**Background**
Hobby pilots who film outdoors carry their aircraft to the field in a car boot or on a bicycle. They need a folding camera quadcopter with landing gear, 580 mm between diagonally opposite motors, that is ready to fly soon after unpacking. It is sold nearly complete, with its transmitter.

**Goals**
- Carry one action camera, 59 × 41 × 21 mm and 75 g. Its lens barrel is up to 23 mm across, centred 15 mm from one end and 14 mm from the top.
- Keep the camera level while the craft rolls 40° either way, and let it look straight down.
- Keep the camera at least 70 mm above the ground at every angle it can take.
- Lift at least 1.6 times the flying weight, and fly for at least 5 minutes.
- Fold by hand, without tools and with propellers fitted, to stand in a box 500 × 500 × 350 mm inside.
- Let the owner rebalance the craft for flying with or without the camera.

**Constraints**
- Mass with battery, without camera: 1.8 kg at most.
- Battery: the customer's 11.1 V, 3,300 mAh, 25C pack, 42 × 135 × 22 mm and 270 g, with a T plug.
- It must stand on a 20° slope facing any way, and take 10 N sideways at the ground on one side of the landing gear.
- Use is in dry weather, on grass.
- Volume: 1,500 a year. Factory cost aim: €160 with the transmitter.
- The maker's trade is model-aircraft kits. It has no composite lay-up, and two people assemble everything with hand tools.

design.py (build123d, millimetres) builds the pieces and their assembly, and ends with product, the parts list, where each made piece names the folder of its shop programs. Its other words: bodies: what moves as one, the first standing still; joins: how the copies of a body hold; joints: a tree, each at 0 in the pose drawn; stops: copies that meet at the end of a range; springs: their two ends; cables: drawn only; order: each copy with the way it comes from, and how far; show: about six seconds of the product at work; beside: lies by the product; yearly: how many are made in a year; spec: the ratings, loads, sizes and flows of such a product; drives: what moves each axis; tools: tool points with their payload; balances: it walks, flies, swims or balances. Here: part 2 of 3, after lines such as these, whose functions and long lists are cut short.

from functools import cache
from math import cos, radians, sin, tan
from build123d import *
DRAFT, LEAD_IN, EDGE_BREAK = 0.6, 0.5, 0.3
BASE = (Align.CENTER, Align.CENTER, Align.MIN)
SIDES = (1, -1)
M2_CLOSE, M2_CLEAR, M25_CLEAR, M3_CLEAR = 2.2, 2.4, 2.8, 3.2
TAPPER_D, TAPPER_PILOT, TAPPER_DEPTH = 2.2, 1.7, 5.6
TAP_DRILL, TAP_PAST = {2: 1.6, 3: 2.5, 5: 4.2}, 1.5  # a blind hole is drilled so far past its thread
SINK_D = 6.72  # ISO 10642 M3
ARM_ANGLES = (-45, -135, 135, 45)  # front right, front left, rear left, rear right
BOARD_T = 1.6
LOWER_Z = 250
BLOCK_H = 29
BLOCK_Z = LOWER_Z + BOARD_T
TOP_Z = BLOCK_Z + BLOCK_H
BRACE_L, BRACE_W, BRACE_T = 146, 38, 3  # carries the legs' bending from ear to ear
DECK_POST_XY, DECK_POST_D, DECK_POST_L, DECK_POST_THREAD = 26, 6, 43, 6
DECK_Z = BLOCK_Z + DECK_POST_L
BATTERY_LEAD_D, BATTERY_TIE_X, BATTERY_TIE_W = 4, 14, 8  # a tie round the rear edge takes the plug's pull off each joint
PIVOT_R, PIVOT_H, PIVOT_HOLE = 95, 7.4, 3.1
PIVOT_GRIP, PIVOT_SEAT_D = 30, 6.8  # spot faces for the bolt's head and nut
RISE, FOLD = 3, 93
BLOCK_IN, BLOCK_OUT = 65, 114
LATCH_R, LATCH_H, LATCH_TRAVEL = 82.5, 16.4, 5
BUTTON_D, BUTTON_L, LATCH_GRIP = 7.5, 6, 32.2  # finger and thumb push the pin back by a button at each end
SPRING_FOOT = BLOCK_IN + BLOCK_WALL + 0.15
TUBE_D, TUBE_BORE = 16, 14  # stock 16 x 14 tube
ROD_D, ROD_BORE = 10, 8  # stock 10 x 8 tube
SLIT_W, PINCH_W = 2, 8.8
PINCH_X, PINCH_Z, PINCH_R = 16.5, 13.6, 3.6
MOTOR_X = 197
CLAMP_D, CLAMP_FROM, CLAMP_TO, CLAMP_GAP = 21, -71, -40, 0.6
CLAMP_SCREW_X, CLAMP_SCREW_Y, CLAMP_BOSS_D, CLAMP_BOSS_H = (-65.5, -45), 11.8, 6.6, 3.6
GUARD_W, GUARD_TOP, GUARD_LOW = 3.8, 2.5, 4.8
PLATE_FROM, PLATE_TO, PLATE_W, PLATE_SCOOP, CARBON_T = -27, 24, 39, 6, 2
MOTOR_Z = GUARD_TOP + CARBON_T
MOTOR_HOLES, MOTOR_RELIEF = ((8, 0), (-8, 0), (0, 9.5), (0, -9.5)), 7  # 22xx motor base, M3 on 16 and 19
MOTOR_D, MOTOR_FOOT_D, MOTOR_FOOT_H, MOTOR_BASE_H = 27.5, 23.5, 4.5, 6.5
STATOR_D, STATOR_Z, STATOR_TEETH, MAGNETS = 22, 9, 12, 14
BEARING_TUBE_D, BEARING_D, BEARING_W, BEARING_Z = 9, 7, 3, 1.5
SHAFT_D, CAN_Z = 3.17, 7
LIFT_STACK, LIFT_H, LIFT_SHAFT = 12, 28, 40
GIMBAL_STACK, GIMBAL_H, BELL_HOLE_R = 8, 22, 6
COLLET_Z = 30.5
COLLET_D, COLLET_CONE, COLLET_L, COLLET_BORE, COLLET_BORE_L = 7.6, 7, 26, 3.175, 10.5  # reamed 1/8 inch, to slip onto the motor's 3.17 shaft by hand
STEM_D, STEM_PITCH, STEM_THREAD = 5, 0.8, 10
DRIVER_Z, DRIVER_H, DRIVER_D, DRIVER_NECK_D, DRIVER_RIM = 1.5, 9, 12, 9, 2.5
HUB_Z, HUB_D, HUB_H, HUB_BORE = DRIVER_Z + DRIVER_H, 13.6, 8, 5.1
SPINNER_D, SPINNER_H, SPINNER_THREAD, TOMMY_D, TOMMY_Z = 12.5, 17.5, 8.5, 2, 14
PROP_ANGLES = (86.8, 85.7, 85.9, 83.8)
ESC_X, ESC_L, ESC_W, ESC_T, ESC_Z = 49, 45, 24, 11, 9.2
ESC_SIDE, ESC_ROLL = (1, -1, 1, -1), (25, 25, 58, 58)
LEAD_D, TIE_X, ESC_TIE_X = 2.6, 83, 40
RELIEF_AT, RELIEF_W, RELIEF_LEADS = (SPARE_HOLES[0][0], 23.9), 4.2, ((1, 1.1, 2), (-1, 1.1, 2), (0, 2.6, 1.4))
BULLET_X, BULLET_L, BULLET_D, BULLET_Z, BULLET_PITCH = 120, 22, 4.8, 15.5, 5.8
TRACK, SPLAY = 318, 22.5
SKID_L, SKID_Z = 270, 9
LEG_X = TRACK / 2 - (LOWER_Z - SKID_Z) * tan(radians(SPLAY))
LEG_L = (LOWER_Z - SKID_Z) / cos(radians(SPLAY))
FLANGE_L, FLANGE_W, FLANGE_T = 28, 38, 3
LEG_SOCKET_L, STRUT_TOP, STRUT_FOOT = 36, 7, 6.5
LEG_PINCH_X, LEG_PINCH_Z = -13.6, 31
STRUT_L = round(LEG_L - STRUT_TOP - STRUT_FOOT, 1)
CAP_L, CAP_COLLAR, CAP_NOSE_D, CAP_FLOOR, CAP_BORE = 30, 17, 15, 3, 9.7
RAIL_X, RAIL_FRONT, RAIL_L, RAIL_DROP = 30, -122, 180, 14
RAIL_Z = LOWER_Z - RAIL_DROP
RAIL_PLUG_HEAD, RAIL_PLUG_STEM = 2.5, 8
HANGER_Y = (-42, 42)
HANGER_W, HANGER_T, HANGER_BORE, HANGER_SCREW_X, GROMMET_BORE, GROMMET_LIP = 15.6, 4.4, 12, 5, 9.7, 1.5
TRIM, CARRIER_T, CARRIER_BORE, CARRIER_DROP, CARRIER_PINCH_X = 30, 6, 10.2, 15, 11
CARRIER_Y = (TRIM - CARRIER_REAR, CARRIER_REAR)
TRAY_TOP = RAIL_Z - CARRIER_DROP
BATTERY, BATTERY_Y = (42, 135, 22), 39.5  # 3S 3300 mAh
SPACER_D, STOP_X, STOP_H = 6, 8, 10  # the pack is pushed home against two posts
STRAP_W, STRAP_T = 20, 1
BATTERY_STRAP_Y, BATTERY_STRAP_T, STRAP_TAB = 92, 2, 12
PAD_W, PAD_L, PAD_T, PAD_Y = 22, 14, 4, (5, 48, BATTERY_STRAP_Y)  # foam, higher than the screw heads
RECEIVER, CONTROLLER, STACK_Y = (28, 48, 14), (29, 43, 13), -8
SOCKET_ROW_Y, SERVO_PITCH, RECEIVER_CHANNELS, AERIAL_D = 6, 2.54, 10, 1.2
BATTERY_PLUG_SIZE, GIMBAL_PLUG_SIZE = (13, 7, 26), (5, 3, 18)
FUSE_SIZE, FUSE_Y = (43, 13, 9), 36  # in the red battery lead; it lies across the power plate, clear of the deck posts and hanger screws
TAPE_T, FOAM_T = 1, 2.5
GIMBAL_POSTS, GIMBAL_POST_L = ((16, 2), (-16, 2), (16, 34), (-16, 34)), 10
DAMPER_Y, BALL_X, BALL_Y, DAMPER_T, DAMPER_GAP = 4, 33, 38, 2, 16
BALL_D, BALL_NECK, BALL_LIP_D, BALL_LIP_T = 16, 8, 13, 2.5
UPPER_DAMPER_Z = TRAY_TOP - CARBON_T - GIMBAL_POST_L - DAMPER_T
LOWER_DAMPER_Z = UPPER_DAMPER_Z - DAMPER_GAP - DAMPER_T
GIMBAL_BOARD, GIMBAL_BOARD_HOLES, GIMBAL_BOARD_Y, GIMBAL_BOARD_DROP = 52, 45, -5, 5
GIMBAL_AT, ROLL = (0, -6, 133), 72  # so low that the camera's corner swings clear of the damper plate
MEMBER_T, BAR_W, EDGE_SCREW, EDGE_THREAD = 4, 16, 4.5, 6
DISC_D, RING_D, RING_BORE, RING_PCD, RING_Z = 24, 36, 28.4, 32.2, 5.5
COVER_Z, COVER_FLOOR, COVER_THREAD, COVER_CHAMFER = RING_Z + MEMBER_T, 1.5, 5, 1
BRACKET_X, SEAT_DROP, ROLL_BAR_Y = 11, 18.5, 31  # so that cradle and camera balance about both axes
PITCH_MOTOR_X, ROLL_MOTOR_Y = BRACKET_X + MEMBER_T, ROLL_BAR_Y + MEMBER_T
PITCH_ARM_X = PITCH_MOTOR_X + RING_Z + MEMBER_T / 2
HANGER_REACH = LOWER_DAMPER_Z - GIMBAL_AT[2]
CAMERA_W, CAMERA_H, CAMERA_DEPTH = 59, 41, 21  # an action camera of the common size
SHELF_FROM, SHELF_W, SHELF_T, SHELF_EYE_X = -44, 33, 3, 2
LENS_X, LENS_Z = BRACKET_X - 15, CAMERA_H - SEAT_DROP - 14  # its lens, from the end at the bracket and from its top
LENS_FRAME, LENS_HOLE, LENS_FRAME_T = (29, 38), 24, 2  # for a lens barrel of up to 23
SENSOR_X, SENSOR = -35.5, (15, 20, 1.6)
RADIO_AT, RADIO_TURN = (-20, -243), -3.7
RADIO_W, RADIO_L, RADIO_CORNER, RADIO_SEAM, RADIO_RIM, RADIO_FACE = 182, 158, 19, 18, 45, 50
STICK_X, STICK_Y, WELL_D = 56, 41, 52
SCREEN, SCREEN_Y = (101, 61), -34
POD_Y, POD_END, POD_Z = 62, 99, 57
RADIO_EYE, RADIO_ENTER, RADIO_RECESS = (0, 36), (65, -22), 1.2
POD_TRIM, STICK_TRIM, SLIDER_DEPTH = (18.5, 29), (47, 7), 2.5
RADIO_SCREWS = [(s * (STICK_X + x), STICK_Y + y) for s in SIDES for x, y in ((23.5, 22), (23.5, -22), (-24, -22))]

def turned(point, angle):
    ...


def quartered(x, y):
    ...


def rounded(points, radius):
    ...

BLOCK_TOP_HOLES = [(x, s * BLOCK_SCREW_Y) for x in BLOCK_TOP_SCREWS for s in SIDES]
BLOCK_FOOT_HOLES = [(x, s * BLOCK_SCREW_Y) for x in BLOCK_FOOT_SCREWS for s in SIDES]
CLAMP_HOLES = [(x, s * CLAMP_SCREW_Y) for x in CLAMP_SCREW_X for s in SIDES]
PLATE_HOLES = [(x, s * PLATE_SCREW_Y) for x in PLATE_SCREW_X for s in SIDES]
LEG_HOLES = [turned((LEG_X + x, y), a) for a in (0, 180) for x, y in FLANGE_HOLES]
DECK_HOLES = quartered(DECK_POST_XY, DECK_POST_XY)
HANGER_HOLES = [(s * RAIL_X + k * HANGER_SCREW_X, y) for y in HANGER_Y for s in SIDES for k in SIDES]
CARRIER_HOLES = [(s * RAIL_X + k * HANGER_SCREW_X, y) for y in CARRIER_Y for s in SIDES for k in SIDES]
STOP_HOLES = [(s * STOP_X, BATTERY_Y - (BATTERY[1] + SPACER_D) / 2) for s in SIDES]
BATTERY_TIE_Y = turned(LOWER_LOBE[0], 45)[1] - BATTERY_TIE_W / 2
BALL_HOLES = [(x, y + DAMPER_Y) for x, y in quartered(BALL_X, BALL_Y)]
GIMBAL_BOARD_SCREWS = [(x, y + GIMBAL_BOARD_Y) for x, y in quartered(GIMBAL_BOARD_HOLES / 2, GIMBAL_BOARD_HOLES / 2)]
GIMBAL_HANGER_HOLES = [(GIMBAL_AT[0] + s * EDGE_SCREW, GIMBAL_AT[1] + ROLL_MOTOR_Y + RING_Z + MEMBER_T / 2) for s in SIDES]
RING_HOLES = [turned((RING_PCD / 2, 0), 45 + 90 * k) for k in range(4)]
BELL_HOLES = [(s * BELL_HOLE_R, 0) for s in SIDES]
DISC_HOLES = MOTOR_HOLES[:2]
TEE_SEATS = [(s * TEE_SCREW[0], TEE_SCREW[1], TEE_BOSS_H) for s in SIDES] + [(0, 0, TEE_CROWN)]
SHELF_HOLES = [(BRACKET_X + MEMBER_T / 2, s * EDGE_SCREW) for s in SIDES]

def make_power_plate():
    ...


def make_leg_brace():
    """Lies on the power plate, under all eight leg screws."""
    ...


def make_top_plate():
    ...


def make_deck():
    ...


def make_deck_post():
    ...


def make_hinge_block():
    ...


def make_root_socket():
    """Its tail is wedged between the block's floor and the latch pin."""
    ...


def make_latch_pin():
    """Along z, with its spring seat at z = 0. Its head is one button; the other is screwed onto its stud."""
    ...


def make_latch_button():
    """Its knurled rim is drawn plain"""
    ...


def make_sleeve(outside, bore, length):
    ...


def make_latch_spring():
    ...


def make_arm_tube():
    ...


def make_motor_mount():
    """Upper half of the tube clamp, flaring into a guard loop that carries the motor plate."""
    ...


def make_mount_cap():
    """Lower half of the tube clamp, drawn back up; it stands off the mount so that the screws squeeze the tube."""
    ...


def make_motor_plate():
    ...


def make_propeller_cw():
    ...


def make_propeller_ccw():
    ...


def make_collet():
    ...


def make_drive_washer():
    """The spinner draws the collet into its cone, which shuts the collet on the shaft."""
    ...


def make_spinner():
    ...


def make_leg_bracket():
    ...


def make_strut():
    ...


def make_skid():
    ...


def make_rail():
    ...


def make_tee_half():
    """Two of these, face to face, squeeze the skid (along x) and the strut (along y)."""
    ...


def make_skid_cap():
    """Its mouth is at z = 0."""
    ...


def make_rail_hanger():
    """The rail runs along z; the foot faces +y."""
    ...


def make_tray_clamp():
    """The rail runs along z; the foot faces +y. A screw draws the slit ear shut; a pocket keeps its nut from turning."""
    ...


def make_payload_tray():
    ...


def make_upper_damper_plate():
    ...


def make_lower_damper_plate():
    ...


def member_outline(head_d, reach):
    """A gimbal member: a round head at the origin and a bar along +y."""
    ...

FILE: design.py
def edge_threads(reach):
    """Two M2 holes in a bar's end."""
    with BuildPart() as holes:
        for d, depth in ((2, EDGE_THREAD), (TAP_DRILL[2], EDGE_THREAD + TAP_PAST)):
            with BuildSketch(Plane.XZ.offset(-reach)):
                with Locations(*[(s * EDGE_SCREW, MEMBER_T / 2) for s in SIDES]):
                    Circle(d / 2)
            extrude(amount=depth)
    return holes.part


def make_ring_member(reach, window):
    with BuildPart() as member:
        extrude(member_outline(RING_D, reach), amount=MEMBER_T)
        with BuildSketch():
            Circle(RING_BORE / 2)
            with Locations(*RING_HOLES):
                Circle(M2_CLOSE / 2)
            if window:
                with Locations((0, (RING_D / 2 + reach - EDGE_THREAD) / 2)):
                    SlotOverall(window, 8, rotation=90)
        extrude(amount=MEMBER_T, mode=Mode.SUBTRACT)
        add(edge_threads(reach), mode=Mode.SUBTRACT)
    return member.part


def make_gimbal_hanger():
    return make_ring_member(HANGER_REACH, 20)


def make_pitch_arm():
    return make_ring_member(ROLL_BAR_Y, 0)


def make_disc_member(reach):
    """Screwed to a motor's base, which lies under z = 0."""
    with BuildPart() as member:
        extrude(member_outline(DISC_D, reach), amount=MEMBER_T)
        with Locations((0, 0, MEMBER_T)):
            Hole(MOTOR_RELIEF / 2)
            with Locations(*DISC_HOLES):
                CounterSinkHole(M3_CLEAR / 2, SINK_D / 2, counter_sink_angle=90)
    return member.part


def make_roll_bar():
    with BuildPart() as bar:
        add(make_disc_member(PITCH_ARM_X + MEMBER_T))
        with Locations(*[(s * EDGE_SCREW, PITCH_ARM_X, MEMBER_T) for s in SIDES]):
            Hole(M2_CLEAR / 2)
    return bar.part


def make_tray_bracket():
    with BuildPart() as bracket:
        add(make_disc_member(SEAT_DROP))
        add(edge_threads(SEAT_DROP), mode=Mode.SUBTRACT)
    return bracket.part


def make_motor_cover():
    """Its rim is at z = 0; the motor's bell is screwed to its floor."""
    depth = GIMBAL_H - COVER_Z
    with BuildPart() as cover:
        Cylinder(RING_D / 2, depth + COVER_FLOOR, align=BASE)
        chamfer(cover.edges().sort_by(Axis.Z)[-1], COVER_CHAMFER)
        Cylinder(RING_BORE / 2, depth, align=BASE, mode=Mode.SUBTRACT)
        Cone(RING_BORE / 2 + LEAD_IN, RING_BORE / 2, LEAD_IN, align=BASE, mode=Mode.SUBTRACT)
        with Locations(*RING_HOLES):
            Cylinder(1, COVER_THREAD, align=BASE, mode=Mode.SUBTRACT)
            Cylinder(TAP_DRILL[2] / 2, COVER_THREAD + TAP_PAST, align=BASE, mode=Mode.SUBTRACT)
        with Locations(*[(x, y, depth) for x, y in BELL_HOLES]):
            Cylinder(M2_CLOSE / 2, COVER_FLOOR, align=BASE, mode=Mode.SUBTRACT)
    return cover.part


def make_camera_tray():
    length = PITCH_MOTOR_X + 2 - SHELF_FROM
    with BuildPart() as tray:
        with BuildSketch():
            with Locations((SHELF_FROM + length / 2, 0)):
                RectangleRounded(length, SHELF_W, 3)
            with Locations(*[(LENS_X, s * (CAMERA_DEPTH / 2 + 1.5)) for s in SIDES]):
                SlotCenterToCenter(STRAP_W, SHELF_T, mode=Mode.SUBTRACT)
            with Locations((SHELF_EYE_X, 0)):
                Circle(5, mode=Mode.SUBTRACT)
            with Locations(*SHELF_HOLES):
                Circle(M2_CLEAR / 2, mode=Mode.SUBTRACT)
        extrude(amount=SHELF_T)
    return tray.part


def make_lens_frame():
    """Lies round the lens; the strap's two ends pull on its slots."""
    with BuildPart() as frame:
        with BuildSketch():
            RectangleRounded(*LENS_FRAME, 3)
            Circle(LENS_HOLE / 2, mode=Mode.SUBTRACT)
            with GridLocations(0, LENS_FRAME[1] - 7, 1, 2):
                SlotCenterToCenter(STRAP_W, 2, mode=Mode.SUBTRACT)
        extrude(amount=LENS_FRAME_T)
    return frame.part


def make_gimbal_board():
    with BuildPart() as board:
        with BuildSketch():
            RectangleRounded(GIMBAL_BOARD, GIMBAL_BOARD, 3.5)
            with GridLocations(GIMBAL_BOARD_HOLES, GIMBAL_BOARD_HOLES, 2, 2):
                Circle(M3_CLEAR / 2, mode=Mode.SUBTRACT)
        extrude(amount=BOARD_T)
    return board.part


# ---------------------------------------------------------------- bought: motors

def make_motor_base(stack):
    top = STATOR_Z + stack
    with BuildPart() as base:
        with BuildSketch(Plane.XZ):
            add(rounded([(BEARING_D / 2, 0), (MOTOR_FOOT_D / 2, 0), (MOTOR_D / 2, MOTOR_FOOT_H - 0.5), (MOTOR_D / 2, MOTOR_BASE_H), (MOTOR_D / 2 - 1.2, MOTOR_BASE_H),
                         (MOTOR_D / 2 - 1.2, MOTOR_FOOT_H),
                         (BEARING_TUBE_D / 2, MOTOR_FOOT_H), (BEARING_TUBE_D / 2, top), (BEARING_D / 2, top), (BEARING_D / 2, top - BEARING_W),
                         (BEARING_D / 2 - 0.7, top - BEARING_W),
                         (BEARING_D / 2 - 0.7, BEARING_Z + BEARING_W), (BEARING_D / 2, BEARING_Z + BEARING_W)], 0))
        revolve(axis=Axis.Z)
        with BuildSketch():  # vents, one of which lets the leads out
            with Locations(*quartered(10.5, 10.5)):
                RectangleRounded(13, 13, 2.5)
        extrude(amount=MOTOR_FOOT_H, mode=Mode.SUBTRACT)
        with Locations(*MOTOR_HOLES):
            Cylinder(1.5, MOTOR_FOOT_H, align=BASE, mode=Mode.SUBTRACT)
    return base.part


def make_stator(stack):
    with BuildPart() as stator:
        with BuildSketch(Plane.XY.offset(STATOR_Z)):
            Circle(STATOR_D / 2)
            Circle(STATOR_D / 2 - 0.8, mode=Mode.SUBTRACT)
            with PolarLocations(STATOR_D / 2, STATOR_TEETH, 180 / STATOR_TEETH):
                Rectangle(3, 1.4, mode=Mode.SUBTRACT)
            with PolarLocations(8, STATOR_TEETH):
                Rectangle(5, 1.5)
            Circle(6)
            Circle(BEARING_TUBE_D / 2, mode=Mode.SUBTRACT)
        extrude(amount=stack)
    return stator.part


def make_winding(stack):
    """Twelve coils and the ring of wire that links them."""
    with BuildPart() as winding:
        with BuildSketch(Plane.YZ.offset(6.3)) as coil:
            with Locations((0, STATOR_Z + stack / 2)):
                RectangleRounded(3.2, stack + 2.6, 1.4)
                Rectangle(1.5, stack, mode=Mode.SUBTRACT)
        coil = extrude(amount=3.6, mode=Mode.PRIVATE)
        with PolarLocations(0, STATOR_TEETH):
            add(coil)
        with BuildSketch(Plane.XY.offset(STATOR_Z - 1.6)):
            Circle(7.5)
            Circle(5.5, mode=Mode.SUBTRACT)
        extrude(amount=1)
    return winding.part


def make_can(stack):
    """The steel flux ring with its magnets."""
    with BuildPart() as can:
        with BuildSketch(Plane.XY.offset(CAN_Z)):
            Circle(MOTOR_D / 2)
            Circle(MOTOR_D / 2 - 1, mode=Mode.SUBTRACT)
        extrude(amount=STATOR_Z + stack - CAN_Z)
        with BuildSketch(Plane.XY.offset(STATOR_Z)):
            with PolarLocations(STATOR_D / 2 + 1.15, MAGNETS):
                Rectangle(1.8, 4)
        extrude(amount=stack)
    return can.part


def make_bell(stack, height, crown_d):
    skirt = STATOR_Z + stack
    rim = skirt + 1.5
    with BuildPart() as bell:
        with BuildSketch(Plane.XZ):
            add(rounded([(SHAFT_D / 2, rim - 1.4), (2.4, rim - 1.4), (2.4, rim + 0.5), (MOTOR_D / 2 - 1, rim + 0.5), (MOTOR_D / 2 - 1, skirt), (MOTOR_D / 2, skirt),
                         (MOTOR_D / 2, rim + 1.5), (crown_d / 2, height), (SHAFT_D / 2, height)], 0))
        revolve(axis=Axis.Z)
        with Locations((0, 0, rim)), PolarLocations(8.6, 4, 45):
            Cylinder(2.9, height, align=BASE, mode=Mode.SUBTRACT)
    return bell.part


def make_gimbal_bell():
    with BuildPart() as bell:
        add(make_bell(GIMBAL_STACK, GIMBAL_H, 25))
        with Locations(*BELL_HOLES):
            Cylinder(1, GIMBAL_H, align=BASE, mode=Mode.SUBTRACT)
    return bell.part


def make_shaft(length):
    """The circlip and washer under the lower bearing are drawn as a collar"""
    with BuildPart() as shaft:
        with Locations((0, 0, 0.2)):
            Cylinder(SHAFT_D / 2, length - 0.2, align=BASE)
        with Locations((0, 0, BEARING_Z - 0.8)):
            Cylinder(2.6, 0.7, align=BASE)
    return shaft.part


# ---------------------------------------------------------------- bought: electrics and soft goods

def make_pad(size, radius=1.0):
    with BuildPart() as pad:
        with BuildSketch():
            RectangleRounded(*size[:2], radius)
        extrude(amount=size[2])
    return pad.part


ESC_SINK = (24, 21, 0.8)


def make_esc():
    """Board, capacitor and shrink sleeve; the leads leave at both ends."""
    with BuildPart() as esc:
        with BuildSketch(Plane.XZ):
            add(rounded([(-ESC_L / 2, 0), (ESC_L / 2, 0), (ESC_L / 2, 5), (ESC_L / 2 - 9, ESC_T - 0.4), (-ESC_L / 2 + 4, ESC_T - 0.4), (-ESC_L / 2, ESC_T - 3)], 1.5))
        extrude(amount=ESC_W / 2, both=True)
        fillet(esc.faces().filter_by(Axis.Y).edges(), 1)
        with Locations((-1, 0, ESC_T - ESC_SINK[2])):
            add(make_pad(ESC_SINK), mode=Mode.SUBTRACT)
    return esc.part


def make_esc_tape():
    """Foam tape as it lies, pressed onto the tube."""
    with BuildPart() as tape:
        with Locations((0, 0, ESC_Z - 2.6)):
            Box(ESC_L - 10, 9, 2.6, align=BASE)
        Cylinder(TUBE_D / 2, ESC_L, rotation=(0, 90, 0), mode=Mode.SUBTRACT)
    return tape.part


def make_cable_tie(corners):
    """Drawn shut round a bundle, given by its corners (y, z, radius); the head lies underneath."""
    with BuildSketch(Plane.YZ) as inside:
        with BuildLine():
            for y, z, r in corners:
                CenterArc((y, z), r, 0, 360)
        make_hull()
    outside = offset(inside.sketch, 1)
    with BuildPart() as tie:
        extrude(outside, amount=1.25, both=True)
        with Locations((0, 0, min(z - r for _, z, r in corners) - 2.3)):
            Box(4.7, 5, 3.6)
        extrude(inside.sketch, amount=3, both=True, mode=Mode.SUBTRACT)
    return tie.part


def make_bullet():
    """A mated 3.5 mm pair in its shrink sleeve."""
    with BuildPart() as bullet:
        Cylinder(BULLET_D / 2, BULLET_L, align=BASE)
        chamfer(bullet.edges().filter_by(GeomType.CIRCLE), 0.7)
    return bullet.part


def make_receiver():
    """With a row of three-pin servo sockets in its right side."""
    with BuildPart() as receiver:
        add(make_pad(RECEIVER, 2))
        with Locations((RECEIVER[0] / 2, SOCKET_ROW_Y, RECEIVER[2] / 2)), GridLocations(0, SERVO_PITCH, 1, RECEIVER_CHANNELS):
            Box(2, 2, 3 * SERVO_PITCH, mode=Mode.SUBTRACT)
    return receiver.part


def make_controller_case():
    with BuildPart() as case:
        add(make_pad(CONTROLLER, 2))
        with Locations((0, 0, 1.2)):
            add(make_pad([v - 2.4 for v in CONTROLLER]), mode=Mode.SUBTRACT)
        with Locations((0, SOCKET_ROW_Y, 2.8)):  # openings for the plugs
            Box(CONTROLLER[0], 18, 7.6, align=BASE, mode=Mode.SUBTRACT)
    return case.part


def make_controller_board():
    """With its processor, gyro and two rows of servo sockets."""
    with BuildPart() as board:
        add(make_pad((CONTROLLER[0] - 2.4, CONTROLLER[1] - 2.4, 1.6)))
        with Locations((0, -8, 1.6)):
            Box(9, 9, 1.4, align=BASE)
        with Locations((0, 4, 1.6)):
            Box(4, 4, 1, align=BASE)
        with Locations(*[(s * (CONTROLLER[0] / 2 - 3.5), SOCKET_ROW_Y, 1.6) for s in SIDES]):
            Box(7, 17.6, 7.4, align=BASE)
    return board.part


def make_battery():
    with BuildPart() as battery:
        Box(*BATTERY, align=BASE)
        fillet(battery.edges(), 2.5)
    return battery.part


def make_battery_strap():
    """Round the pack and the tray, whose underside is at z = 0; its free end is lapped underneath and ends in a tab."""
    height, t = CARBON_T + PAD_T + BATTERY[2], BATTERY_STRAP_T
    with BuildPart() as strap:
        with BuildSketch(Plane.XZ):
            with Locations((0, height / 2)):
                RectangleRounded(BATTERY[0] + 2 * t, height + 2 * t, t + 0.2)
                RectangleRounded(BATTERY[0], height, 0.2, mode=Mode.SUBTRACT)
            with Locations((-BATTERY[0] / 2 + 1, -t)):
                Rectangle(BATTERY[0] + STRAP_TAB, t, align=(Align.MIN, Align.MAX))
        extrude(amount=STRAP_W / 2, both=True)
    return strap.part


STRAP_FRONT = -CAMERA_DEPTH / 2 - 0.8  # the face of the camera strap that the lens frame lies on


def make_camera_strap():
    """Through the tray's slots and round the empty camera seat, in the level gimbal's frame."""
    low, high = -SEAT_DROP - SHELF_T, CAMERA_H - SEAT_DROP + 8
    depth = -2 * STRAP_FRONT
    with BuildPart() as strap:
        with BuildSketch(Plane.YZ.offset(LENS_X)) as loop:
            with Locations((0, (low + high) / 2)):
                Rectangle(depth + 2 * STRAP_T, high - low + 2 * STRAP_T)
                fillet(loop.vertices().group_by(Axis.Y)[-1], 7)
                fillet(loop.vertices().group_by(Axis.Y)[0], 1)
            offset(amount=-STRAP_T, mode=Mode.SUBTRACT)
            with Locations((STRAP_FRONT, LENS_Z)):
                Rectangle(4, LENS_FRAME[1] - 9, mode=Mode.SUBTRACT)
        extrude(amount=STRAP_W / 2, both=True)
    return strap.part


def make_sensor():
    with BuildPart() as sensor:
        add(make_pad(SENSOR))
        with Locations((0, -3, SENSOR[2])):
            Box(4, 4, 1, align=BASE)
        with Locations((0, SENSOR[1] / 2 - 2, SENSOR[2])):
            Box(8, 4, 2, align=BASE)
    return sensor.part


def make_plug(size):
    """A mated pair: the lower half is the larger."""
    with BuildPart() as plug:
        Box(size[0], size[1], size[2], align=BASE)
        Box(size[0] + 1, size[1] + 1, size[2] * 0.45, align=BASE)
        fillet(plug.edges().filter_by(Axis.Z), 0.6)
    return plug.part


def make_grommet():
    with BuildPart() as grommet:
        Cylinder(HANGER_BORE / 2, HANGER_T)
        with Locations(*[(0, 0, s * (HANGER_T + GROMMET_LIP) / 2) for s in SIDES]):
            Cylinder(HANGER_W / 2 - 0.5, GROMMET_LIP)
        Cylinder(GROMMET_BORE / 2, 2 * HANGER_T, mode=Mode.SUBTRACT)
    return grommet.part


def make_rail_plug():
    """Its ribbed stem is drawn plain, as it lies in the tube"""
    with BuildPart() as plug:
        Cylinder(ROD_D / 2, RAIL_PLUG_HEAD, align=(Align.CENTER, Align.CENTER, Align.MAX))
        fillet(plug.edges().sort_by(Axis.Z)[0], 1.5)
        Cylinder(ROD_BORE / 2 + 0.1, RAIL_PLUG_STEM, align=BASE)
        chamfer(plug.edges().sort_by(Axis.Z)[-1], LEAD_IN)
    return plug.part


def make_damper_ball():
    half, neck = DAMPER_GAP / 2, BALL_NECK / 2
    with BuildPart() as ball:
        with BuildSketch(Plane.XZ):
            with BuildLine():
                for s in SIDES:
                    Polyline((5.5, s * half), (neck, s * half), (neck, s * (half + DAMPER_T)), (BALL_LIP_D / 2, s * (half + DAMPER_T)),
                             (BALL_LIP_D / 2 - 1.2, s * (half + DAMPER_T + BALL_LIP_T)),
                             (neck - 1.5, s * (half + DAMPER_T + BALL_LIP_T)), (neck - 1.5, s * (half - 1.5)))
                ThreePointArc((5.5, -half), (BALL_D / 2, 0), (5.5, half))
                ThreePointArc((neck - 1.5, 1.5 - half), (BALL_D / 2 - 1.6, 0), (neck - 1.5, half - 1.5))
            make_face()
        revolve(axis=Axis.Z)
    return ball.part


# ---------------------------------------------------------------- bought: transmitter

def make_radio_case():
    with BuildPart() as case:
        for z, inset in ((3, 9), (RADIO_SEAM - 0.3, 1.5)):
            with BuildSketch(Plane.XY.offset(z)):
                RectangleRounded(RADIO_W - 2 * inset, RADIO_L - inset, 18)
        loft()
        with Locations((0, 5 - RADIO_L / 2, 3)):  # the lower shell's flat front
            add(make_pad((RADIO_W - 32, 11, RADIO_SEAM - 3.3), 2))
        with BuildSketch(Plane.XY.offset(RADIO_SEAM - 0.3)):
            RectangleRounded(RADIO_W - 5, RADIO_L - 3.5, 17)
        extrude(amount=0.6)
        with BuildSketch(Plane.XY.offset(RADIO_SEAM + 0.3)):
            RectangleRounded(RADIO_W, RADIO_L, RADIO_CORNER)
        extrude(amount=RADIO_RIM - RADIO_SEAM - 0.3, taper=2)
        fillet(case.faces().sort_by(Axis.Z)[-1].edges(), 2.5)
        with Locations(*[(s * 68, y) for s in SIDES for y in (-68, 63)]):
            add(make_pad((13, 22, 6), 2))
        with BuildSketch(Plane.XY.offset(RADIO_RIM - 12)):  # the slots of the side sliders
            with Locations(*[(s * RADIO_W / 2, 48) for s in SIDES]):
                Rectangle(2 * SLIDER_DEPTH, 22)
        extrude(amount=5, mode=Mode.SUBTRACT)
        with Locations((0, -RADIO_L / 2, RADIO_RIM - 4)):
            Box(126, 4, 8, mode=Mode.SUBTRACT)
        with Locations(*[(s * STICK_X, STICK_Y, RADIO_RIM - 9) for s in SIDES]):
            Cone(WELL_D / 2 - 7, WELL_D / 2, 9, align=BASE, mode=Mode.SUBTRACT)
            Box(17, 26, 7, align=BASE)
            with Locations((0, 0, 2)):
                Cylinder(7, 32, rotation=(0, 90, 0))
        with Locations((0, RADIO_L / 2 + 8, RADIO_RIM - 10)):
            Box(66, 22, 20)
        with BuildSketch(Plane.XZ.offset(-POD_END + 2)):  # the aerial, folded to the right
            with Locations((0, RADIO_RIM - 5)):
                Circle(5)
        extrude(amount=-23)
        with Locations(Location((0, POD_END + 16, RADIO_RIM - 5), (0, 90, 0)) * Rot(2.5, 0, 0)):
            Cone(5.5, 2, 137, align=BASE)
    return case.part


def radio_panel_outline():
    right = [(21, POD_Y - 10), (22, POD_Y), (31, POD_Y + 14), (29, POD_END - 3)]
    return rounded(right + [(-x, y) for x, y in right[::-1]], 4)


def make_radio_face():
    with BuildPart() as face:
        with BuildSketch(Plane.XY.offset(RADIO_RIM)):
            with Locations((0, -3)):
                RectangleRounded(RADIO_W - 11, RADIO_L - 13, 12)
        extrude(amount=2.5)
        with BuildSketch(Plane.XY.offset(RADIO_RIM)):
            with Locations((0, -34)):
                RectangleRounded(150, 80, 6)
        extrude(amount=RADIO_FACE - RADIO_RIM, taper=20)
        with BuildSketch(Plane.XY.offset(RADIO_RIM)):
            with Locations((0, 36)):
                RectangleRounded(RADIO_W - 8, 68, 9)
        extrude(amount=RADIO_FACE + 1.5 - RADIO_RIM, taper=12)
        with BuildSketch(Plane.XY.offset(RADIO_RIM)):
            add(rounded([(-26, -1), (26, -1), (26, POD_Y - 4), (44, POD_Y + 8), (39, POD_END + 2), (-39, POD_END + 2), (-44, POD_Y + 8), (-26, POD_Y - 4)], 4))
        extrude(amount=POD_Z - RADIO_RIM, taper=12)
        with Locations(*[(s * STICK_TRIM[0], STICK_TRIM[1], RADIO_FACE) for s in SIDES]):
            add(make_pad((38, 9, 3), 2))
            with Locations((0, 0, 3 - RADIO_RECESS)):
                add(make_pad((22, 6.5, RADIO_RECESS)), mode=Mode.SUBTRACT)
        with BuildSketch(Plane.XY.offset(POD_Z)):  # wells of the trims and the eye, and sound holes
            with Locations(*[(s * POD_TRIM[0], POD_TRIM[1]) for s in SIDES]):
                RectangleRounded(7, 30, 2)
            with Locations(RADIO_EYE):
                Circle(7.5)
                with PolarLocations(12, 5, 55, 70, endpoint=True):
                    Circle(0.9)
        extrude(amount=-RADIO_RECESS, mode=Mode.SUBTRACT)
        with Locations((*RADIO_ENTER, RADIO_FACE - RADIO_RECESS)):
            Cone(5, 7, RADIO_RECESS, align=BASE, mode=Mode.SUBTRACT)
        with Locations(*[(s * STICK_X, STICK_Y, RADIO_RIM) for s in SIDES]):
            Cone(WELL_D / 2, WELL_D / 2 + 3, RADIO_FACE + 1.5 - RADIO_RIM, align=BASE, mode=Mode.SUBTRACT)
        with Locations(*[(x, y, RADIO_RIM) for x, y in RADIO_SCREWS]):
            Cylinder(2.6, 10, align=BASE, mode=Mode.SUBTRACT)
        with Locations((0, SCREEN_Y, RADIO_FACE - 1)):
            add(make_pad((*SCREEN, 1)), mode=Mode.SUBTRACT)
        with Locations((0, 0, POD_Z - 1)):
            add(Solid.extrude(radio_panel_outline(), (0, 0, 1)), mode=Mode.SUBTRACT)
    return face.part


def make_radio_panel():
    with BuildPart() as panel:
        extrude(radio_panel_outline(), amount=1.2)
    return panel.part


def make_radio_knob(d, height):
    with BuildPart() as knob:
        Cylinder(d / 2, height, align=BASE)
        chamfer(knob.edges().sort_by(Axis.Z)[-1], min(d, height) / 6)
    return knob.part


def make_radio_screw():
    """Only its socket head."""
    with BuildPart() as screw:
        add(make_radio_knob(4.8, 5))
        with BuildSketch(Plane.XY.offset(5)):
            RegularPolygon(1.25, 6, major_radius=False)
        extrude(amount=-2, mode=Mode.SUBTRACT)
    return screw.part


def make_radio_lever(foot_d, stem_d, tip_d, height):
    with BuildPart() as lever:
        Cylinder(foot_d / 2, 2.5, align=BASE)
        Cylinder(stem_d / 2, height, align=BASE)
        with Locations((0, 0, height / 2)):
            Cone(0.4 * tip_d, tip_d / 2, height / 2, align=BASE)
    return lever.part


# ---------------------------------------------------------------- bought: fasteners

def make_screw(d, length, head_d, head_h, shape):
    with BuildPart() as screw:
        with Locations((0, 0, -length)):
            Cylinder(d / 2, length, align=BASE)
        if shape == "countersunk":
            with Locations((0, 0, -head_h)):
                Cone(d / 2, head_d / 2, head_h, align=BASE)
        else:
            Cylinder(head_d / 2, head_h, align=BASE)
            fillet(screw.edges().sort_by(Axis.Z)[-1], head_h * {"cap": 0.1, "button": 0.8, "pan": 0.5}[shape])
        with BuildSketch(Plane.XY.offset(0 if shape == "countersunk" else head_h)):
            if shape == "pan":
                Rectangle(d, 0.5)
                Rectangle(0.5, d)
            else:
                RegularPolygon(d * (0.4 if shape == "cap" else 0.33), 6, major_radius=False)
        extrude(amount=-0.55 * head_h, mode=Mode.SUBTRACT)
    return screw.part


@cache
def cap_screw(d, length):
    return make_screw(d, length, {2: 3.8, 2.5: 4.5, 3: 5.5}[d], d, "cap")


@cache
def button_screw(length):
    return make_screw(3, length, 5.7, 1.65, "button")


@cache
def tapping_screw(length):
    return make_screw(TAPPER_D, length, 4.2, 1.8, "pan")


@cache
def nut(d, lock):
    flats, height, collar = {2.5: (5, 2, 2.75), 3: (5.5, 2.4, 4)}[d]
    with BuildPart() as part:
        with BuildSketch():
            RegularPolygon(flats / 2, 6, major_radius=False)
        extrude(amount=height)
        if lock:
            Cylinder(flats / 2 - 0.2, collar, align=BASE)
        Cylinder(d / 2, collar, align=BASE, mode=Mode.SUBTRACT)
    return part.part


# ---------------------------------------------------------------- where things stand

FLIP, TO_X, TO_Y, FROM_Y = Rot(180, 0, 0), Rot(0, 90, 0), Rot(-90, 0, 0), Rot(90, 0, 0)
BLOCKS = [Rot(0, 0, a) * Pos(0, 0, BLOCK_Z) for a in ARM_ANGLES]
LATCHES = [b * Pos(LATCH_R, 0, LATCH_H) * TO_Y for b in BLOCKS]
ARMS = [b * Pos(PIVOT_R, 0, PIVOT_H) * Rot(0, -RISE, 0) for b in BLOCKS]
MOUNTS = [a * Pos(MOTOR_X, 0, 0) for a in ARMS]
MOTORS = [m * Pos(0, 0, MOTOR_Z) for m in MOUNTS]
ROTORS = [m * Pos(0, 0, COLLET_Z) * Rot(0, 0, p - a) for m, p, a in zip(MOTORS, PROP_ANGLES, ARM_ANGLES)]
ESCS = [a * Rot(-s * roll, 0, 0) for a, s, roll in zip(ARMS, ESC_SIDE, ESC_ROLL)]
BULLETS = [[a * Rot(-s * roll / 2, 0, 0) * Pos(BULLET_X, k * BULLET_PITCH, BULLET_Z) * TO_X for k in (-1, 0, 1)] for a, s, roll in zip(ARMS, ESC_SIDE, ESC_ROLL)]
RELIEFS = [b * Pos(RELIEF_AT[0], s * RELIEF_AT[1]) for b, s in zip(BLOCKS, ESC_SIDE)]
LEGS = [Rot(0, 0, a) * Pos(LEG_X, 0, LOWER_Z) * Rot(0, -SPLAY, 0) for a in (0, 180)]
TEES = [leg * Pos(0, 0, -LEG_L) * Plane(origin=(0, 0, 0), x_dir=(0, s, 0), z_dir=(s, 0, 0)).location for leg in LEGS for s in SIDES]
SKIDS = [Pos(s * TRACK / 2, 0, SKID_Z) for s in SIDES]
HANGERS = [Pos(s * RAIL_X, y, RAIL_Z) * FROM_Y for y in HANGER_Y for s in SIDES]
CARRIERS = [Pos(s * RAIL_X, y, RAIL_Z) * Rot(0, 0, 90 - 90 * s) * TO_Y for y in CARRIER_Y for s in SIDES]
RAILS = [Pos(s * RAIL_X, RAIL_FRONT, RAIL_Z) * TO_Y for s in SIDES]
TRAY_Z = TRAY_TOP - CARBON_T
GIMBAL_BOARD_Z = UPPER_DAMPER_Z - GIMBAL_BOARD_DROP
BOARD_FACE = Pos(0, GIMBAL_BOARD_Y, GIMBAL_BOARD_Z - BOARD_T)  # its parts hang downward
BRACE_TOP = BLOCK_Z + BRACE_T
RECEIVER_Z = BRACE_TOP + TAPE_T
CONTROLLER_Z = RECEIVER_Z + RECEIVER[2] + FOAM_T

GIMBAL = Pos(*GIMBAL_AT)
ROLLED = GIMBAL * Rot(0, ROLL, 0)
ROLL_FRAME = Plane(origin=(0, ROLL_MOTOR_Y, 0), x_dir=(-1, 0, 0), z_dir=(0, 1, 0)).location
ROLL_BELL = GIMBAL * ROLL_FRAME
ROLL_BASE = ROLLED * ROLL_FRAME * Rot(0, 0, 90)
PITCH_BELL = ROLLED * Plane(origin=(PITCH_MOTOR_X, 0, 0), x_dir=(0, 0, -1), z_dir=(1, 0, 0)).location
PITCH_BASE = PITCH_BELL * Rot(0, 0, 90)
GIMBAL_BELLS, GIMBAL_BASES = (ROLL_BELL, PITCH_BELL), (ROLL_BASE, PITCH_BASE)
DISCS = [m * FLIP for m in GIMBAL_BASES]
SHELF = ROLLED * Pos(0, 0, -SEAT_DROP - SHELF_T)
GIMBAL_PLUG = Pos(4, -72, 233) * Rot(0, -12, 0) * Rot(168, 0, 0)
BATTERY_LEAD_Z = BLOCK_Z + BATTERY_LEAD_D / 2 + 0.1
BATTERY_PLUG = Pos(0, 96, BATTERY_LEAD_Z) * FROM_Y
FUSE = Pos(0, FUSE_Y, BLOCK_Z + TAPE_T)
AERIAL_TIE = Plane(origin=(*DECK_HOLES[1], TOP_Z - 6), x_dir=(0, 0, 1), z_dir=(0, -1, 0)).location
AERIAL_OFF = (DECK_POST_D + AERIAL_D) / 2 + 0.1
RADIO = Pos(*RADIO_AT) * Rot(0, 0, RADIO_TURN)
RADIO_SHOULDERS = [RADIO * Pos(s * (RADIO_W / 2 - RADIO_CORNER), RADIO_L / 2 - RADIO_CORNER, RADIO_RIM - 6) * Rot(0, 0, -s * 40) for s in SIDES]
RADIO_TRIMS = [RADIO * Pos(s * x, y, z - RADIO_RECESS) * Rot(0, 0, a) for s in SIDES for x, y, z, a in ((*POD_TRIM, POD_Z, 0), (*STICK_TRIM, RADIO_FACE + 3, 90))]
TIE_LEADS = [turned((0, (TUBE_D + LEAD_D) / 2), a) for a in (17, 0, -17)]

if __name__ == "__main__":
    block, socket, tube, latch, spring, latch_button = make_hinge_block(), make_root_socket(), make_arm_tube(), make_latch_pin(), make_latch_spring(), make_latch_button()
    mount, cap, motor_plate, post = make_motor_mount(), make_mount_cap(), make_motor_plate(), make_deck_post()
    collet, washer, spinner, cw, ccw = make_collet(), make_drive_washer(), make_spinner(), make_propeller_cw(), make_propeller_ccw()
    bracket, strut, tee, skid, skid_cap = make_leg_bracket(), make_strut(), make_tee_half(), make_skid(), make_skid_cap()
    hanger, grommet, rail, ball, cover = make_rail_hanger(), make_grommet(), make_rail(), make_damper_ball(), make_motor_cover()
    carrier, rail_plug, stop = make_tray_clamp(), make_rail_plug(), make_sleeve(SPACER_D, 3, STOP_H)
    base, stator, winding, can = make_motor_base(LIFT_STACK), make_stator(LIFT_STACK), make_winding(LIFT_STACK), make_can(LIFT_STACK)
    bell, shaft, bearing = make_bell(LIFT_STACK, LIFT_H, 11), make_shaft(LIFT_SHAFT), make_sleeve(BEARING_D, SHAFT_D + 0.03, BEARING_W)
    g_base, g_stator, g_winding, g_can = make_motor_base(GIMBAL_STACK), make_stator(GIMBAL_STACK), make_winding(GIMBAL_STACK), make_can(GIMBAL_STACK)
    g_bell, g_shaft, sunk_screw = make_gimbal_bell(), make_shaft(GIMBAL_H), make_screw(3, 8, 6.7, 1.85, "countersunk")
    esc, sink, esc_tape, bullet = make_esc(), make_pad(ESC_SINK), make_esc_tape(), make_bullet()
    lead_tie = make_cable_tie([(0, 0, TUBE_D / 2)] + [(y, z, LEAD_D / 2 + 0.1) for y, z in TIE_LEADS])
    esc_tie = make_cable_tie([(0, 0, TUBE_D / 2)] + [(s * (ESC_W / 2 - 1), z, 1.05) for s in SIDES for z in (ESC_Z + 1, ESC_Z + ESC_T - 1)])
    relief_tie = make_cable_tie([(s * (RELIEF_W / 2 - 0.2), 0.2 - BOARD_T, 0.2) for s in SIDES] + [(y, z, d / 2 + 0.1) for y, z, d in RELIEF_LEADS])
    battery_tie = make_cable_tie([(s * (BATTERY_TIE_W / 2 - 0.1), z, 0.1) for s in SIDES for z in (0, BOARD_T)] + [(0, BLOCK_Z - BATTERY_LEAD_Z, BATTERY_LEAD_Z - BLOCK_Z)])
    aerial_tie = make_cable_tie([(0, 0, DECK_POST_D / 2), (0, AERIAL_OFF, AERIAL_D / 2 + 0.1)])
    long_spacer, short_spacer = make_sleeve(SPACER_D, 3, GIMBAL_POST_L), make_sleeve(SPACER_D, M3_CLEAR, GIMBAL_BOARD_DROP)
    knob, button, trim = make_radio_knob(11.5, 13), make_radio_knob(8.5, 2.5), make_pad((5, 11, 4))
    stick, toggle, corner_toggle = make_radio_lever(8, 4, 8.5, 19), make_radio_lever(8, 2, 3.4, 18), make_radio_lever(7, 2, 3.4, 15)
    radio_screw, lamp, slider = make_radio_screw(), make_pad((3, 4.5, 1)), make_pad((6, 12, 4.6))
    assembly = Compound(children=[
        Pos(0, 0, LOWER_Z) * make_power_plate(),  # Power plate-1
        Pos(0, 0, TOP_Z) * make_top_plate(),  # Top plate-1
        Pos(0, 0, DECK_Z) * make_deck(),  # Deck-1
        *[Pos(x, y, BLOCK_Z) * post for x, y in DECK_HOLES],  # Deck post
        *[Pos(x, y, LOWER_Z) * FLIP * button_screw(6) for x, y in DECK_HOLES],  # Post screw
        *[Pos(x, y, DECK_Z + BOARD_T) * button_screw(6) for x, y in DECK_HOLES],  # Deck screw
        *[b * block for b in BLOCKS],  # Hinge block
        *[b * Pos(x, y, -BOARD_T) * FLIP * tapping_screw(6.5) for b in BLOCKS for x, y in BLOCK_FOOT_HOLES],  # Block screw
        *[b * Pos(x, y, BLOCK_H + BOARD_T) * tapping_screw(6.5) for b in BLOCKS for x, y in BLOCK_TOP_HOLES],  # Top screw
        *[b * Pos(BLOCK_IN + 0.1, 0, LATCH_H) * Rot(0, -90, 0) * tapping_screw(9.5) for b in BLOCKS],  # Guide screw
        *[b * Pos(SPRING_FOOT, 0, LATCH_H) * TO_X * spring for b in BLOCKS],  # Latch spring
        *[p * latch for p in LATCHES],  # Latch pin
        *[p * Pos(0, 0, LATCH_GRIP / 2) * latch_button for p in LATCHES],  # Latch button
        *[b * Pos(PIVOT_R, -PIVOT_GRIP / 2, PIVOT_H) * FROM_Y * cap_screw(3, 35) for b in BLOCKS],  # Pivot bolt
        *[b * Pos(PIVOT_R, PIVOT_GRIP / 2, PIVOT_H) * TO_Y * nut(3, True) for b in BLOCKS],  # Pivot nut
        *[a * socket for a in ARMS],  # Root socket
        *[a * tube for a in ARMS],  # Arm tube
        *[a * Pos(PINCH_X, -PINCH_W / 2, PINCH_Z) * FROM_Y * cap_screw(2.5, 12) for a in ARMS],  # Pinch screw
        *[a * Pos(PINCH_X, PINCH_W / 2, PINCH_Z) * TO_Y * nut(2.5, True) for a in ARMS],  # Pinch nut
        *[m * mount for m in MOUNTS[:2]],  # Red motor mount
        *[m * mount for m in MOUNTS[2:]],  # Black motor mount
        *[m * FLIP * cap for m in MOUNTS[:2]],  # Red mount cap
        *[m * FLIP * cap for m in MOUNTS[2:]],  # Black mount cap
        *[m * Pos(x, y, CLAMP_BOSS_H) * cap_screw(2.5, 12) for m in MOUNTS for x, y in CLAMP_HOLES],  # Clamp screw
        *[m * Pos(x, y, -CLAMP_GAP - CLAMP_BOSS_H) * FLIP * nut(2.5, True) for m in MOUNTS for x, y in CLAMP_HOLES],  # Clamp nut
        *[m * Pos(0, 0, GUARD_TOP) * motor_plate for m in MOUNTS],  # Motor plate
        *[m * Pos(x, y) * tapping_screw(6.5) for m in MOTORS for x, y in PLATE_HOLES],  # Plate screw
        *[m * Pos(x, y, -CARBON_T) * FLIP * button_screw(6) for m in MOTORS for x, y in MOTOR_HOLES],  # Motor screw
        *[m * base for m in MOTORS],  # Motor base
        *[m * stator for m in MOTORS],  # Motor stator
        *[m * winding for m in MOTORS],  # Motor winding
        *[m * Pos(0, 0, z) * bearing for m in MOTORS for z in (BEARING_Z, STATOR_Z + LIFT_STACK - BEARING_W)],  # Motor bearing
        *[m * can for m in MOTORS],  # Motor magnet ring
        *[m * bell for m in MOTORS],  # Motor bell
        *[m * shaft for m in MOTORS],  # Motor shaft
        *[r * collet for r in ROTORS[::2]],  # Left-hand collet
        *[r * collet for r in ROTORS[1::2]],  # Collet
        *[r * Pos(0, 0, DRIVER_Z) * washer for r in ROTORS],  # Drive washer
        *[r * Pos(0, 0, HUB_Z) * cw for r in ROTORS[::2]],  # Propeller CW
        *[r * Pos(0, 0, HUB_Z) * ccw for r in ROTORS[1::2]],  # Propeller CCW
        *[r * Pos(0, 0, HUB_Z + HUB_H) * spinner for r in ROTORS[::2]],  # Left-hand spinner
        *[r * Pos(0, 0, HUB_Z + HUB_H) * spinner for r in ROTORS[1::2]],  # Spinner
        *[e * Pos(ESC_X, 0, 0) * esc_tape for e in ESCS],  # ESC tape
        *[e * Pos(ESC_X, 0, ESC_Z) * esc for e in ESCS],  # ESC
        *[e * Pos(ESC_X - 1, 0, ESC_Z + ESC_T - ESC_SINK[2]) * sink for e in ESCS],  # ESC heat plate
        *[ESCS[i] * Pos(TIE_X, 0, 0) * lead_tie for i in (0, 2, 3)],  # Lead tie
        ESCS[1] * Pos(ESC_TIE_X, 0, 0) * esc_tie,  # ESC tie-1
        *[p * relief_tie for p in RELIEFS],  # Relief tie
        *[p * bullet for arm in BULLETS for p in arm],  # Bullet connector
        *[leg * bracket for leg in LEGS],  # Leg bracket
        Pos(0, 0, BLOCK_Z) * make_leg_brace(),  # Leg brace-1
        *[Pos(x, y, BRACE_TOP) * button_screw(14) for x, y in LEG_HOLES],  # Leg screw
        *[Pos(x, y, LOWER_Z - FLANGE_T) * FLIP * nut(3, True) for x, y in LEG_HOLES],  # Leg nut
        *[leg * Pos(LEG_PINCH_X, -PINCH_W / 2, -LEG_PINCH_Z) * FROM_Y * cap_screw(2.5, 12) for leg in LEGS],  # Strut screw
        *[leg * Pos(LEG_PINCH_X, PINCH_W / 2, -LEG_PINCH_Z) * TO_Y * nut(2.5, True) for leg in LEGS],  # Strut nut
        *[leg * Pos(0, 0, -STRUT_TOP - STRUT_L) * strut for leg in LEGS],  # Strut
        *[t * tee for t in TEES],  # Tee half
        *[t * Pos(*p) * cap_screw(2.5, 16) for t in TEES[::2] for p in TEE_SEATS[:2]],  # Tee screw
        *[t * Pos(*TEE_SEATS[2]) * cap_screw(2.5, 20) for t in TEES[::2]],  # Skid screw
        *[t * Pos(*p) * nut(2.5, True) for t in TEES[1::2] for p in TEE_SEATS],  # Tee nut
        *[leg * Pos(0, 0, -LEG_L) * TO_Y * skid for leg in LEGS],  # Skid
        *[p * turn * Pos(0, 0, SKID_L / 2 + CAP_FLOOR - CAP_L) * skid_cap for p in SKIDS for turn in (FROM_Y, TO_Y)],  # Skid cap
        *[h * hanger for h in HANGERS],  # Rail hanger
        *[h * grommet for h in HANGERS],  # Grommet
        *[Pos(x, y, BLOCK_Z) * tapping_screw(6.5) for x, y in HANGER_HOLES],  # Hanger screw
        *[r * rail for r in RAILS],  # Rail
        *[r * rail_plug for r in RAILS],  # Rail plug
        *[c * carrier for c in CARRIERS],  # Tray clamp
        *[c * Pos(CARRIER_PINCH_X, PINCH_W / 2, 0) * TO_Y * cap_screw(2.5, 12) for c in CARRIERS],  # Trim screw
        *[c * Pos(CARRIER_PINCH_X, -PINCH_W / 2, 0) * FROM_Y * Rot(0, 0, 30) * nut(2.5, True) for c in CARRIERS],  # Trim nut
        *[Pos(x, y, TRAY_Z) * FLIP * tapping_screw(6.5) for x, y in CARRIER_HOLES],  # Tray screw
        *[Pos(x, y, TRAY_TOP) * stop for x, y in STOP_HOLES],  # Battery stop
        *[Pos(x, y, TRAY_Z) * FLIP * button_screw(6) for x, y in STOP_HOLES],  # Stop screw
        Pos(0, 0, TRAY_Z) * make_payload_tray(),  # Payload tray-1
        *[Pos(0, y, TRAY_TOP) * make_pad((PAD_W, PAD_L, PAD_T)) for y in PAD_Y],  # Battery pad
        Pos(0, BATTERY_Y, TRAY_TOP + PAD_T) * make_battery(),  # Battery-1
        Pos(0, BATTERY_STRAP_Y, TRAY_Z) * make_battery_strap(),  # Battery strap-1
        BATTERY_PLUG * make_plug(BATTERY_PLUG_SIZE),  # Battery plug-1
        Pos(0, FUSE_Y, BLOCK_Z) * make_pad((36, 11, TAPE_T)),  # Fuse tape-1
        FUSE * make_pad(FUSE_SIZE),  # Battery fuse-1
        *[Pos(s * BATTERY_TIE_X, BATTERY_TIE_Y, BLOCK_Z) * FLIP * battery_tie for s in SIDES],  # Battery lead tie
        Pos(0, -2, BRACE_TOP) * make_pad((24, 32, TAPE_T)),  # Receiver tape-1
        Pos(0, STACK_Y, RECEIVER_Z) * make_receiver(),  # Receiver-1
        AERIAL_TIE * aerial_tie,  # Aerial tie-1
        Pos(0, STACK_Y, CONTROLLER_Z - FOAM_T) * make_pad((24, 36, FOAM_T)),  # Controller foam-1
        Pos(0, STACK_Y, CONTROLLER_Z) * make_controller_case(),  # Flight controller case-1
        Pos(0, STACK_Y, CONTROLLER_Z + 1.2) * make_controller_board(),  # Flight controller board-1
        GIMBAL_PLUG * make_plug(GIMBAL_PLUG_SIZE),  # Gimbal plug-1
        *[Pos(x, y, TRAY_Z - GIMBAL_POST_L) * long_spacer for x, y in GIMBAL_POSTS],  # Gimbal post
        *[Pos(x, y, TRAY_TOP) * button_screw(6) for x, y in GIMBAL_POSTS],  # Gimbal top screw
        *[Pos(x, y, UPPER_DAMPER_Z) * FLIP * button_screw(6) for x, y in GIMBAL_POSTS],  # Gimbal post screw
        Pos(0, 0, UPPER_DAMPER_Z) * make_upper_damper_plate(),  # Upper damper plate-1
        *[Pos(x, y, GIMBAL_BOARD_Z) * short_spacer for x, y in GIMBAL_BOARD_SCREWS],  # Board spacer
        Pos(0, GIMBAL_BOARD_Y, GIMBAL_BOARD_Z) * FLIP * make_gimbal_board(),  # Gimbal board-1
        *[Pos(x, y, UPPER_DAMPER_Z + DAMPER_T) * button_screw(14) for x, y in GIMBAL_BOARD_SCREWS],  # Board screw
        *[Pos(x, y, GIMBAL_BOARD_Z - BOARD_T) * FLIP * nut(3, True) for x, y in GIMBAL_BOARD_SCREWS],  # Board nut
        *[Pos(x, y, UPPER_DAMPER_Z - DAMPER_GAP / 2) * ball for x, y in BALL_HOLES],  # Damper ball
        Pos(0, 0, LOWER_DAMPER_Z) * make_lower_damper_plate(),  # Lower damper plate-1
        ROLL_BELL * Pos(0, 0, RING_Z) * make_gimbal_hanger(),  # Gimbal hanger-1
        PITCH_BELL * Pos(0, 0, RING_Z) * make_pitch_arm(),  # Pitch arm-1
        DISCS[0] * Rot(0, 0, 180) * make_roll_bar(),  # Roll bar-1
        DISCS[1] * make_tray_bracket(),  # Tray bracket-1
        SHELF * make_camera_tray(),  # Camera tray-1
        *[Pos(x, y, LOWER_DAMPER_Z + DAMPER_T) * cap_screw(2, 6) for x, y in GIMBAL_HANGER_HOLES],  # Gimbal hanger screw
        *[ROLLED * Pos(PITCH_ARM_X, ROLL_MOTOR_Y, s * EDGE_SCREW) * TO_Y * cap_screw(2, 8) for s in SIDES],  # Corner screw
        *[SHELF * Pos(x, y) * FLIP * cap_screw(2, 8) for x, y in SHELF_HOLES],  # Camera tray screw
        *[m * Pos(0, 0, COVER_Z) * cover for m in GIMBAL_BELLS],  # Motor cover
        *[m * Pos(x, y, RING_Z) * FLIP * cap_screw(2, 8) for m in GIMBAL_BELLS for x, y in RING_HOLES],  # Cover screw
        *[m * Pos(x, y, GIMBAL_H + COVER_FLOOR) * cap_screw(2, 4) for m in GIMBAL_BELLS for x, y in BELL_HOLES],  # Bell screw
        *[m * Pos(x, y, MEMBER_T) * sunk_screw for m in DISCS for x, y in DISC_HOLES],  # Disc screw
        *[m * g_base for m in GIMBAL_BASES],  # Gimbal motor base
        *[m * g_stator for m in GIMBAL_BASES],  # Gimbal motor stator
        *[m * g_winding for m in GIMBAL_BASES],  # Gimbal motor winding
        *[m * Pos(0, 0, z) * bearing for m in GIMBAL_BASES for z in (BEARING_Z, STATOR_Z + GIMBAL_STACK - BEARING_W)],  # Gimbal motor bearing
        *[m * g_can for m in GIMBAL_BELLS],  # Gimbal motor magnet ring
        *[m * g_bell for m in GIMBAL_BELLS],  # Gimbal motor bell
        *[m * g_shaft for m in GIMBAL_BELLS],  # Gimbal motor shaft
        ROLLED * make_camera_strap(),  # Camera strap-1
        ROLLED * Pos(LENS_X, STRAP_FRONT - STRAP_T, LENS_Z) * FROM_Y * make_lens_frame(),  # Lens frame-1
        SHELF * Pos(SENSOR_X, 0, -TAPE_T) * make_pad((SENSOR[0] - 2, SENSOR[1] - 2, TAPE_T)),  # Sensor tape-1
        SHELF * Pos(SENSOR_X, 0, -TAPE_T) * Rot(0, 180, 0) * make_sensor(),  # Gimbal sensor-1
        RADIO * make_radio_case(),  # Transmitter case-1
        RADIO * make_radio_face(),  # Transmitter face-1
        RADIO * Pos(0, 0, POD_Z - 1) * make_radio_panel(),  # Transmitter panel-1
        RADIO * Pos(0, SCREEN_Y, RADIO_FACE - 1) * make_pad((*SCREEN, 1.2)),  # Transmitter screen-1
        RADIO * Pos(0, 12, POD_Z) * make_pad((25, 19, 2)),  # Transmitter switch-1
        RADIO * Pos(64, -47, RADIO_FACE) * make_radio_knob(24, 3),  # Transmitter dial-1
        RADIO * Pos(*RADIO_EYE, POD_Z - RADIO_RECESS) * make_radio_lever(11, 4, 5, 11),  # Transmitter eye-1
        *[RADIO * Pos(x, y, POD_Z + 0.2) * knob for x, y in ((-21, 74), (0, 70), (21, 74))],  # Transmitter knob
        *[RADIO * Pos(*p) * button for p in ((-65, -23, RADIO_FACE), (-65, -47, RADIO_FACE), (*RADIO_ENTER, RADIO_FACE - RADIO_RECESS))],  # Transmitter button
        *[t * trim for t in RADIO_TRIMS],  # Transmitter trim
        *[RADIO * Pos(s * STICK_X, STICK_Y, RADIO_RIM) * stick for s in SIDES],  # Transmitter stick
        *[RADIO * Pos(s * x, y, RADIO_RIM) * toggle for s in SIDES for x, y in ((57, 74.5), (72, 74))],  # Transmitter toggle
        *[c * Pos(0, RADIO_CORNER - 0.6) * TO_Y * corner_toggle for c in RADIO_SHOULDERS],  # Transmitter corner toggle
        *[RADIO * Pos(s * (RADIO_W / 2 - SLIDER_DEPTH + 3), 48, RADIO_RIM - 12) * slider for s in SIDES],  # Transmitter slider
        *[RADIO * Pos(s * 13, POD_Y - 5, POD_Z + 0.2) * lamp for s in SIDES],  # Transmitter lamp
        *[RADIO * Pos(x, y, RADIO_RIM) * radio_screw for x, y in RADIO_SCREWS],  # Transmitter screw
    ])


# ---------------------------------------------------------------- product

def copies(name, count, first=1):
    return [f"{name}-{k}" for k in range(first, first + count)]


def share(name, each, i):
    """The copies of a piece that belong to unit i, where each unit has so many."""
    return copies(name, each, each * i + 1)


def at(place, x=0.0, y=0.0, z=0.0):
    return [round(v, 3) for v in (place * Pos(x, y, z)).position]


def way(place, x=0.0, y=0.0, z=0.0):
    return [round(v, 5) for v in ((place * Pos(x, y, z)).position - place.position).normalized()]


def put(names, direction=None, travel=20, **more):
    step = {"put": [names] if isinstance(names, str) else names, **more}
    return step | ({"from": list(direction), "travel": travel} if direction else {})


def made(folder, material, finish, **more):
    return {"folder": folder, "material": material, "finish": finish, **more}


def bought(name, finish, material, grams, **more):
    return {"bought": name, "finish": finish, "material": material, "grams": grams, **more}


def thread(d, pitch, start, end, male=False):
    return {"male": male, "d": d, "pitch": pitch, "from": list(start), "to": list(end)}


def edge_thread_list(reach):
    return [thread(2, 0.4, (s * EDGE_SCREW, reach, MEMBER_T / 2), (s * EDGE_SCREW, reach - EDGE_THREAD, MEMBER_T / 2)) for s in SIDES]


UP, DOWN, WORLD = (0, 0, 1), (0, 0, -1), Location()
NYLON, ALLOY = "PA6-GF30", "aluminium 6061-T6"
CARBON = GLASS = "phenolic laminate"
BLACK, RED, WEAVE, SILVER, GOLD = "#26262a plastic", "#dc2f38 plastic", "#303034 plastic", "clear anodised aluminium", "brass"
LIFT_MOTOR = "brushless outrunner motor A2212, wound for 700 KV, 11.1 V, 8.4 A for 60 s, shaft 3.17"
GIMBAL_MOTOR = "brushless gimbal motor 2208, 80 turns, 12 V 0.6 A"
ESC_UNIT = "brushless speed controller 30 A, 11.1 V, with low-voltage cut-off and 5 V 2 A output"
FLIGHT_UNIT = "QQ flight controller with gyro and accelerometer, 5 V 60 mA"
RADIO_UNIT = "AT10 radio transmitter, 2.4 GHz, 10 channels, with its cells"
COLLET_THREADS = [thread(STEM_D, STEM_PITCH, (0, 0, COLLET_L), (0, 0, COLLET_L - STEM_THREAD), True)]
SPINNER_THREADS = [thread(STEM_D, STEM_PITCH, (0, 0, 0), (0, 0, SPINNER_THREAD))]
BASE_THREADS = [thread(3, 0.5, (x, y, 0), (x, y, MOTOR_FOOT_H)) for x, y in MOTOR_HOLES]
STANDARD = {
    "ISO7380 M3x6": ("Post screw", "Deck screw", "Motor screw", "Gimbal top screw", "Gimbal post screw", "Stop screw"), "ISO7380 M3x14": ("Leg screw", "Board screw"),
    "TAPPING 2.2x6.5": ("Block screw", "Top screw", "Plate screw", "Hanger screw", "Tray screw"), "TAPPING 2.2x9.5": ("Guide screw",),
    "ISO4762 M3x35": ("Pivot bolt",), "ISO4762 M2.5x12": ("Pinch screw", "Clamp screw", "Strut screw", "Trim screw"),
    "ISO4762 M2.5x16": ("Tee screw",), "ISO4762 M2.5x20": ("Skid screw",),
    "ISO4762 M2x4": ("Bell screw",), "ISO4762 M2x6": ("Gimbal hanger screw",), "ISO4762 M2x8": ("Corner screw", "Camera tray screw", "Cover screw"),
    "ISO10642 M3x8": ("Disc screw",),
    "ISO10511 M3": ("Pivot nut", "Leg nut", "Board nut"), "ISO10511 M2.5": ("Pinch nut", "Clamp nut", "Strut nut", "Tee nut", "Trim nut")}
RADIO_PARTS = {  # finish, grams, copies
    "case": ("#3a3a42 plastic", 790, 1), "face": ("#f2641e paint", 70, 1), "panel": (BLACK, 3, 1), "screen": ("#2c3044 plastic", 40, 1), "switch": ("chrome", 2, 1),
    "dial": ("chrome", 3, 1),
    "eye": ("chrome", 3, 1), "knob": ("chrome", 3, 3), "button": ("chrome", 0.5, 3), "trim": ("chrome", 0.5, 4), "stick": ("chrome", 5, 2), "toggle": ("#6e2622 plastic", 1.5, 4),
    "corner toggle": ("chrome", 1.5, 2), "slider": (BLACK, 0.5, 2), "lamp": ("clear", 0.02, 2), "screw": ("blackened steel", 0.5, 6)}
RADIO_COPIES = [c for part, (_, _, count) in RADIO_PARTS.items() for c in copies(f"Transmitter {part}", count)]

pieces = {
    "Power plate": made("power_plate", "FR4", BLACK),
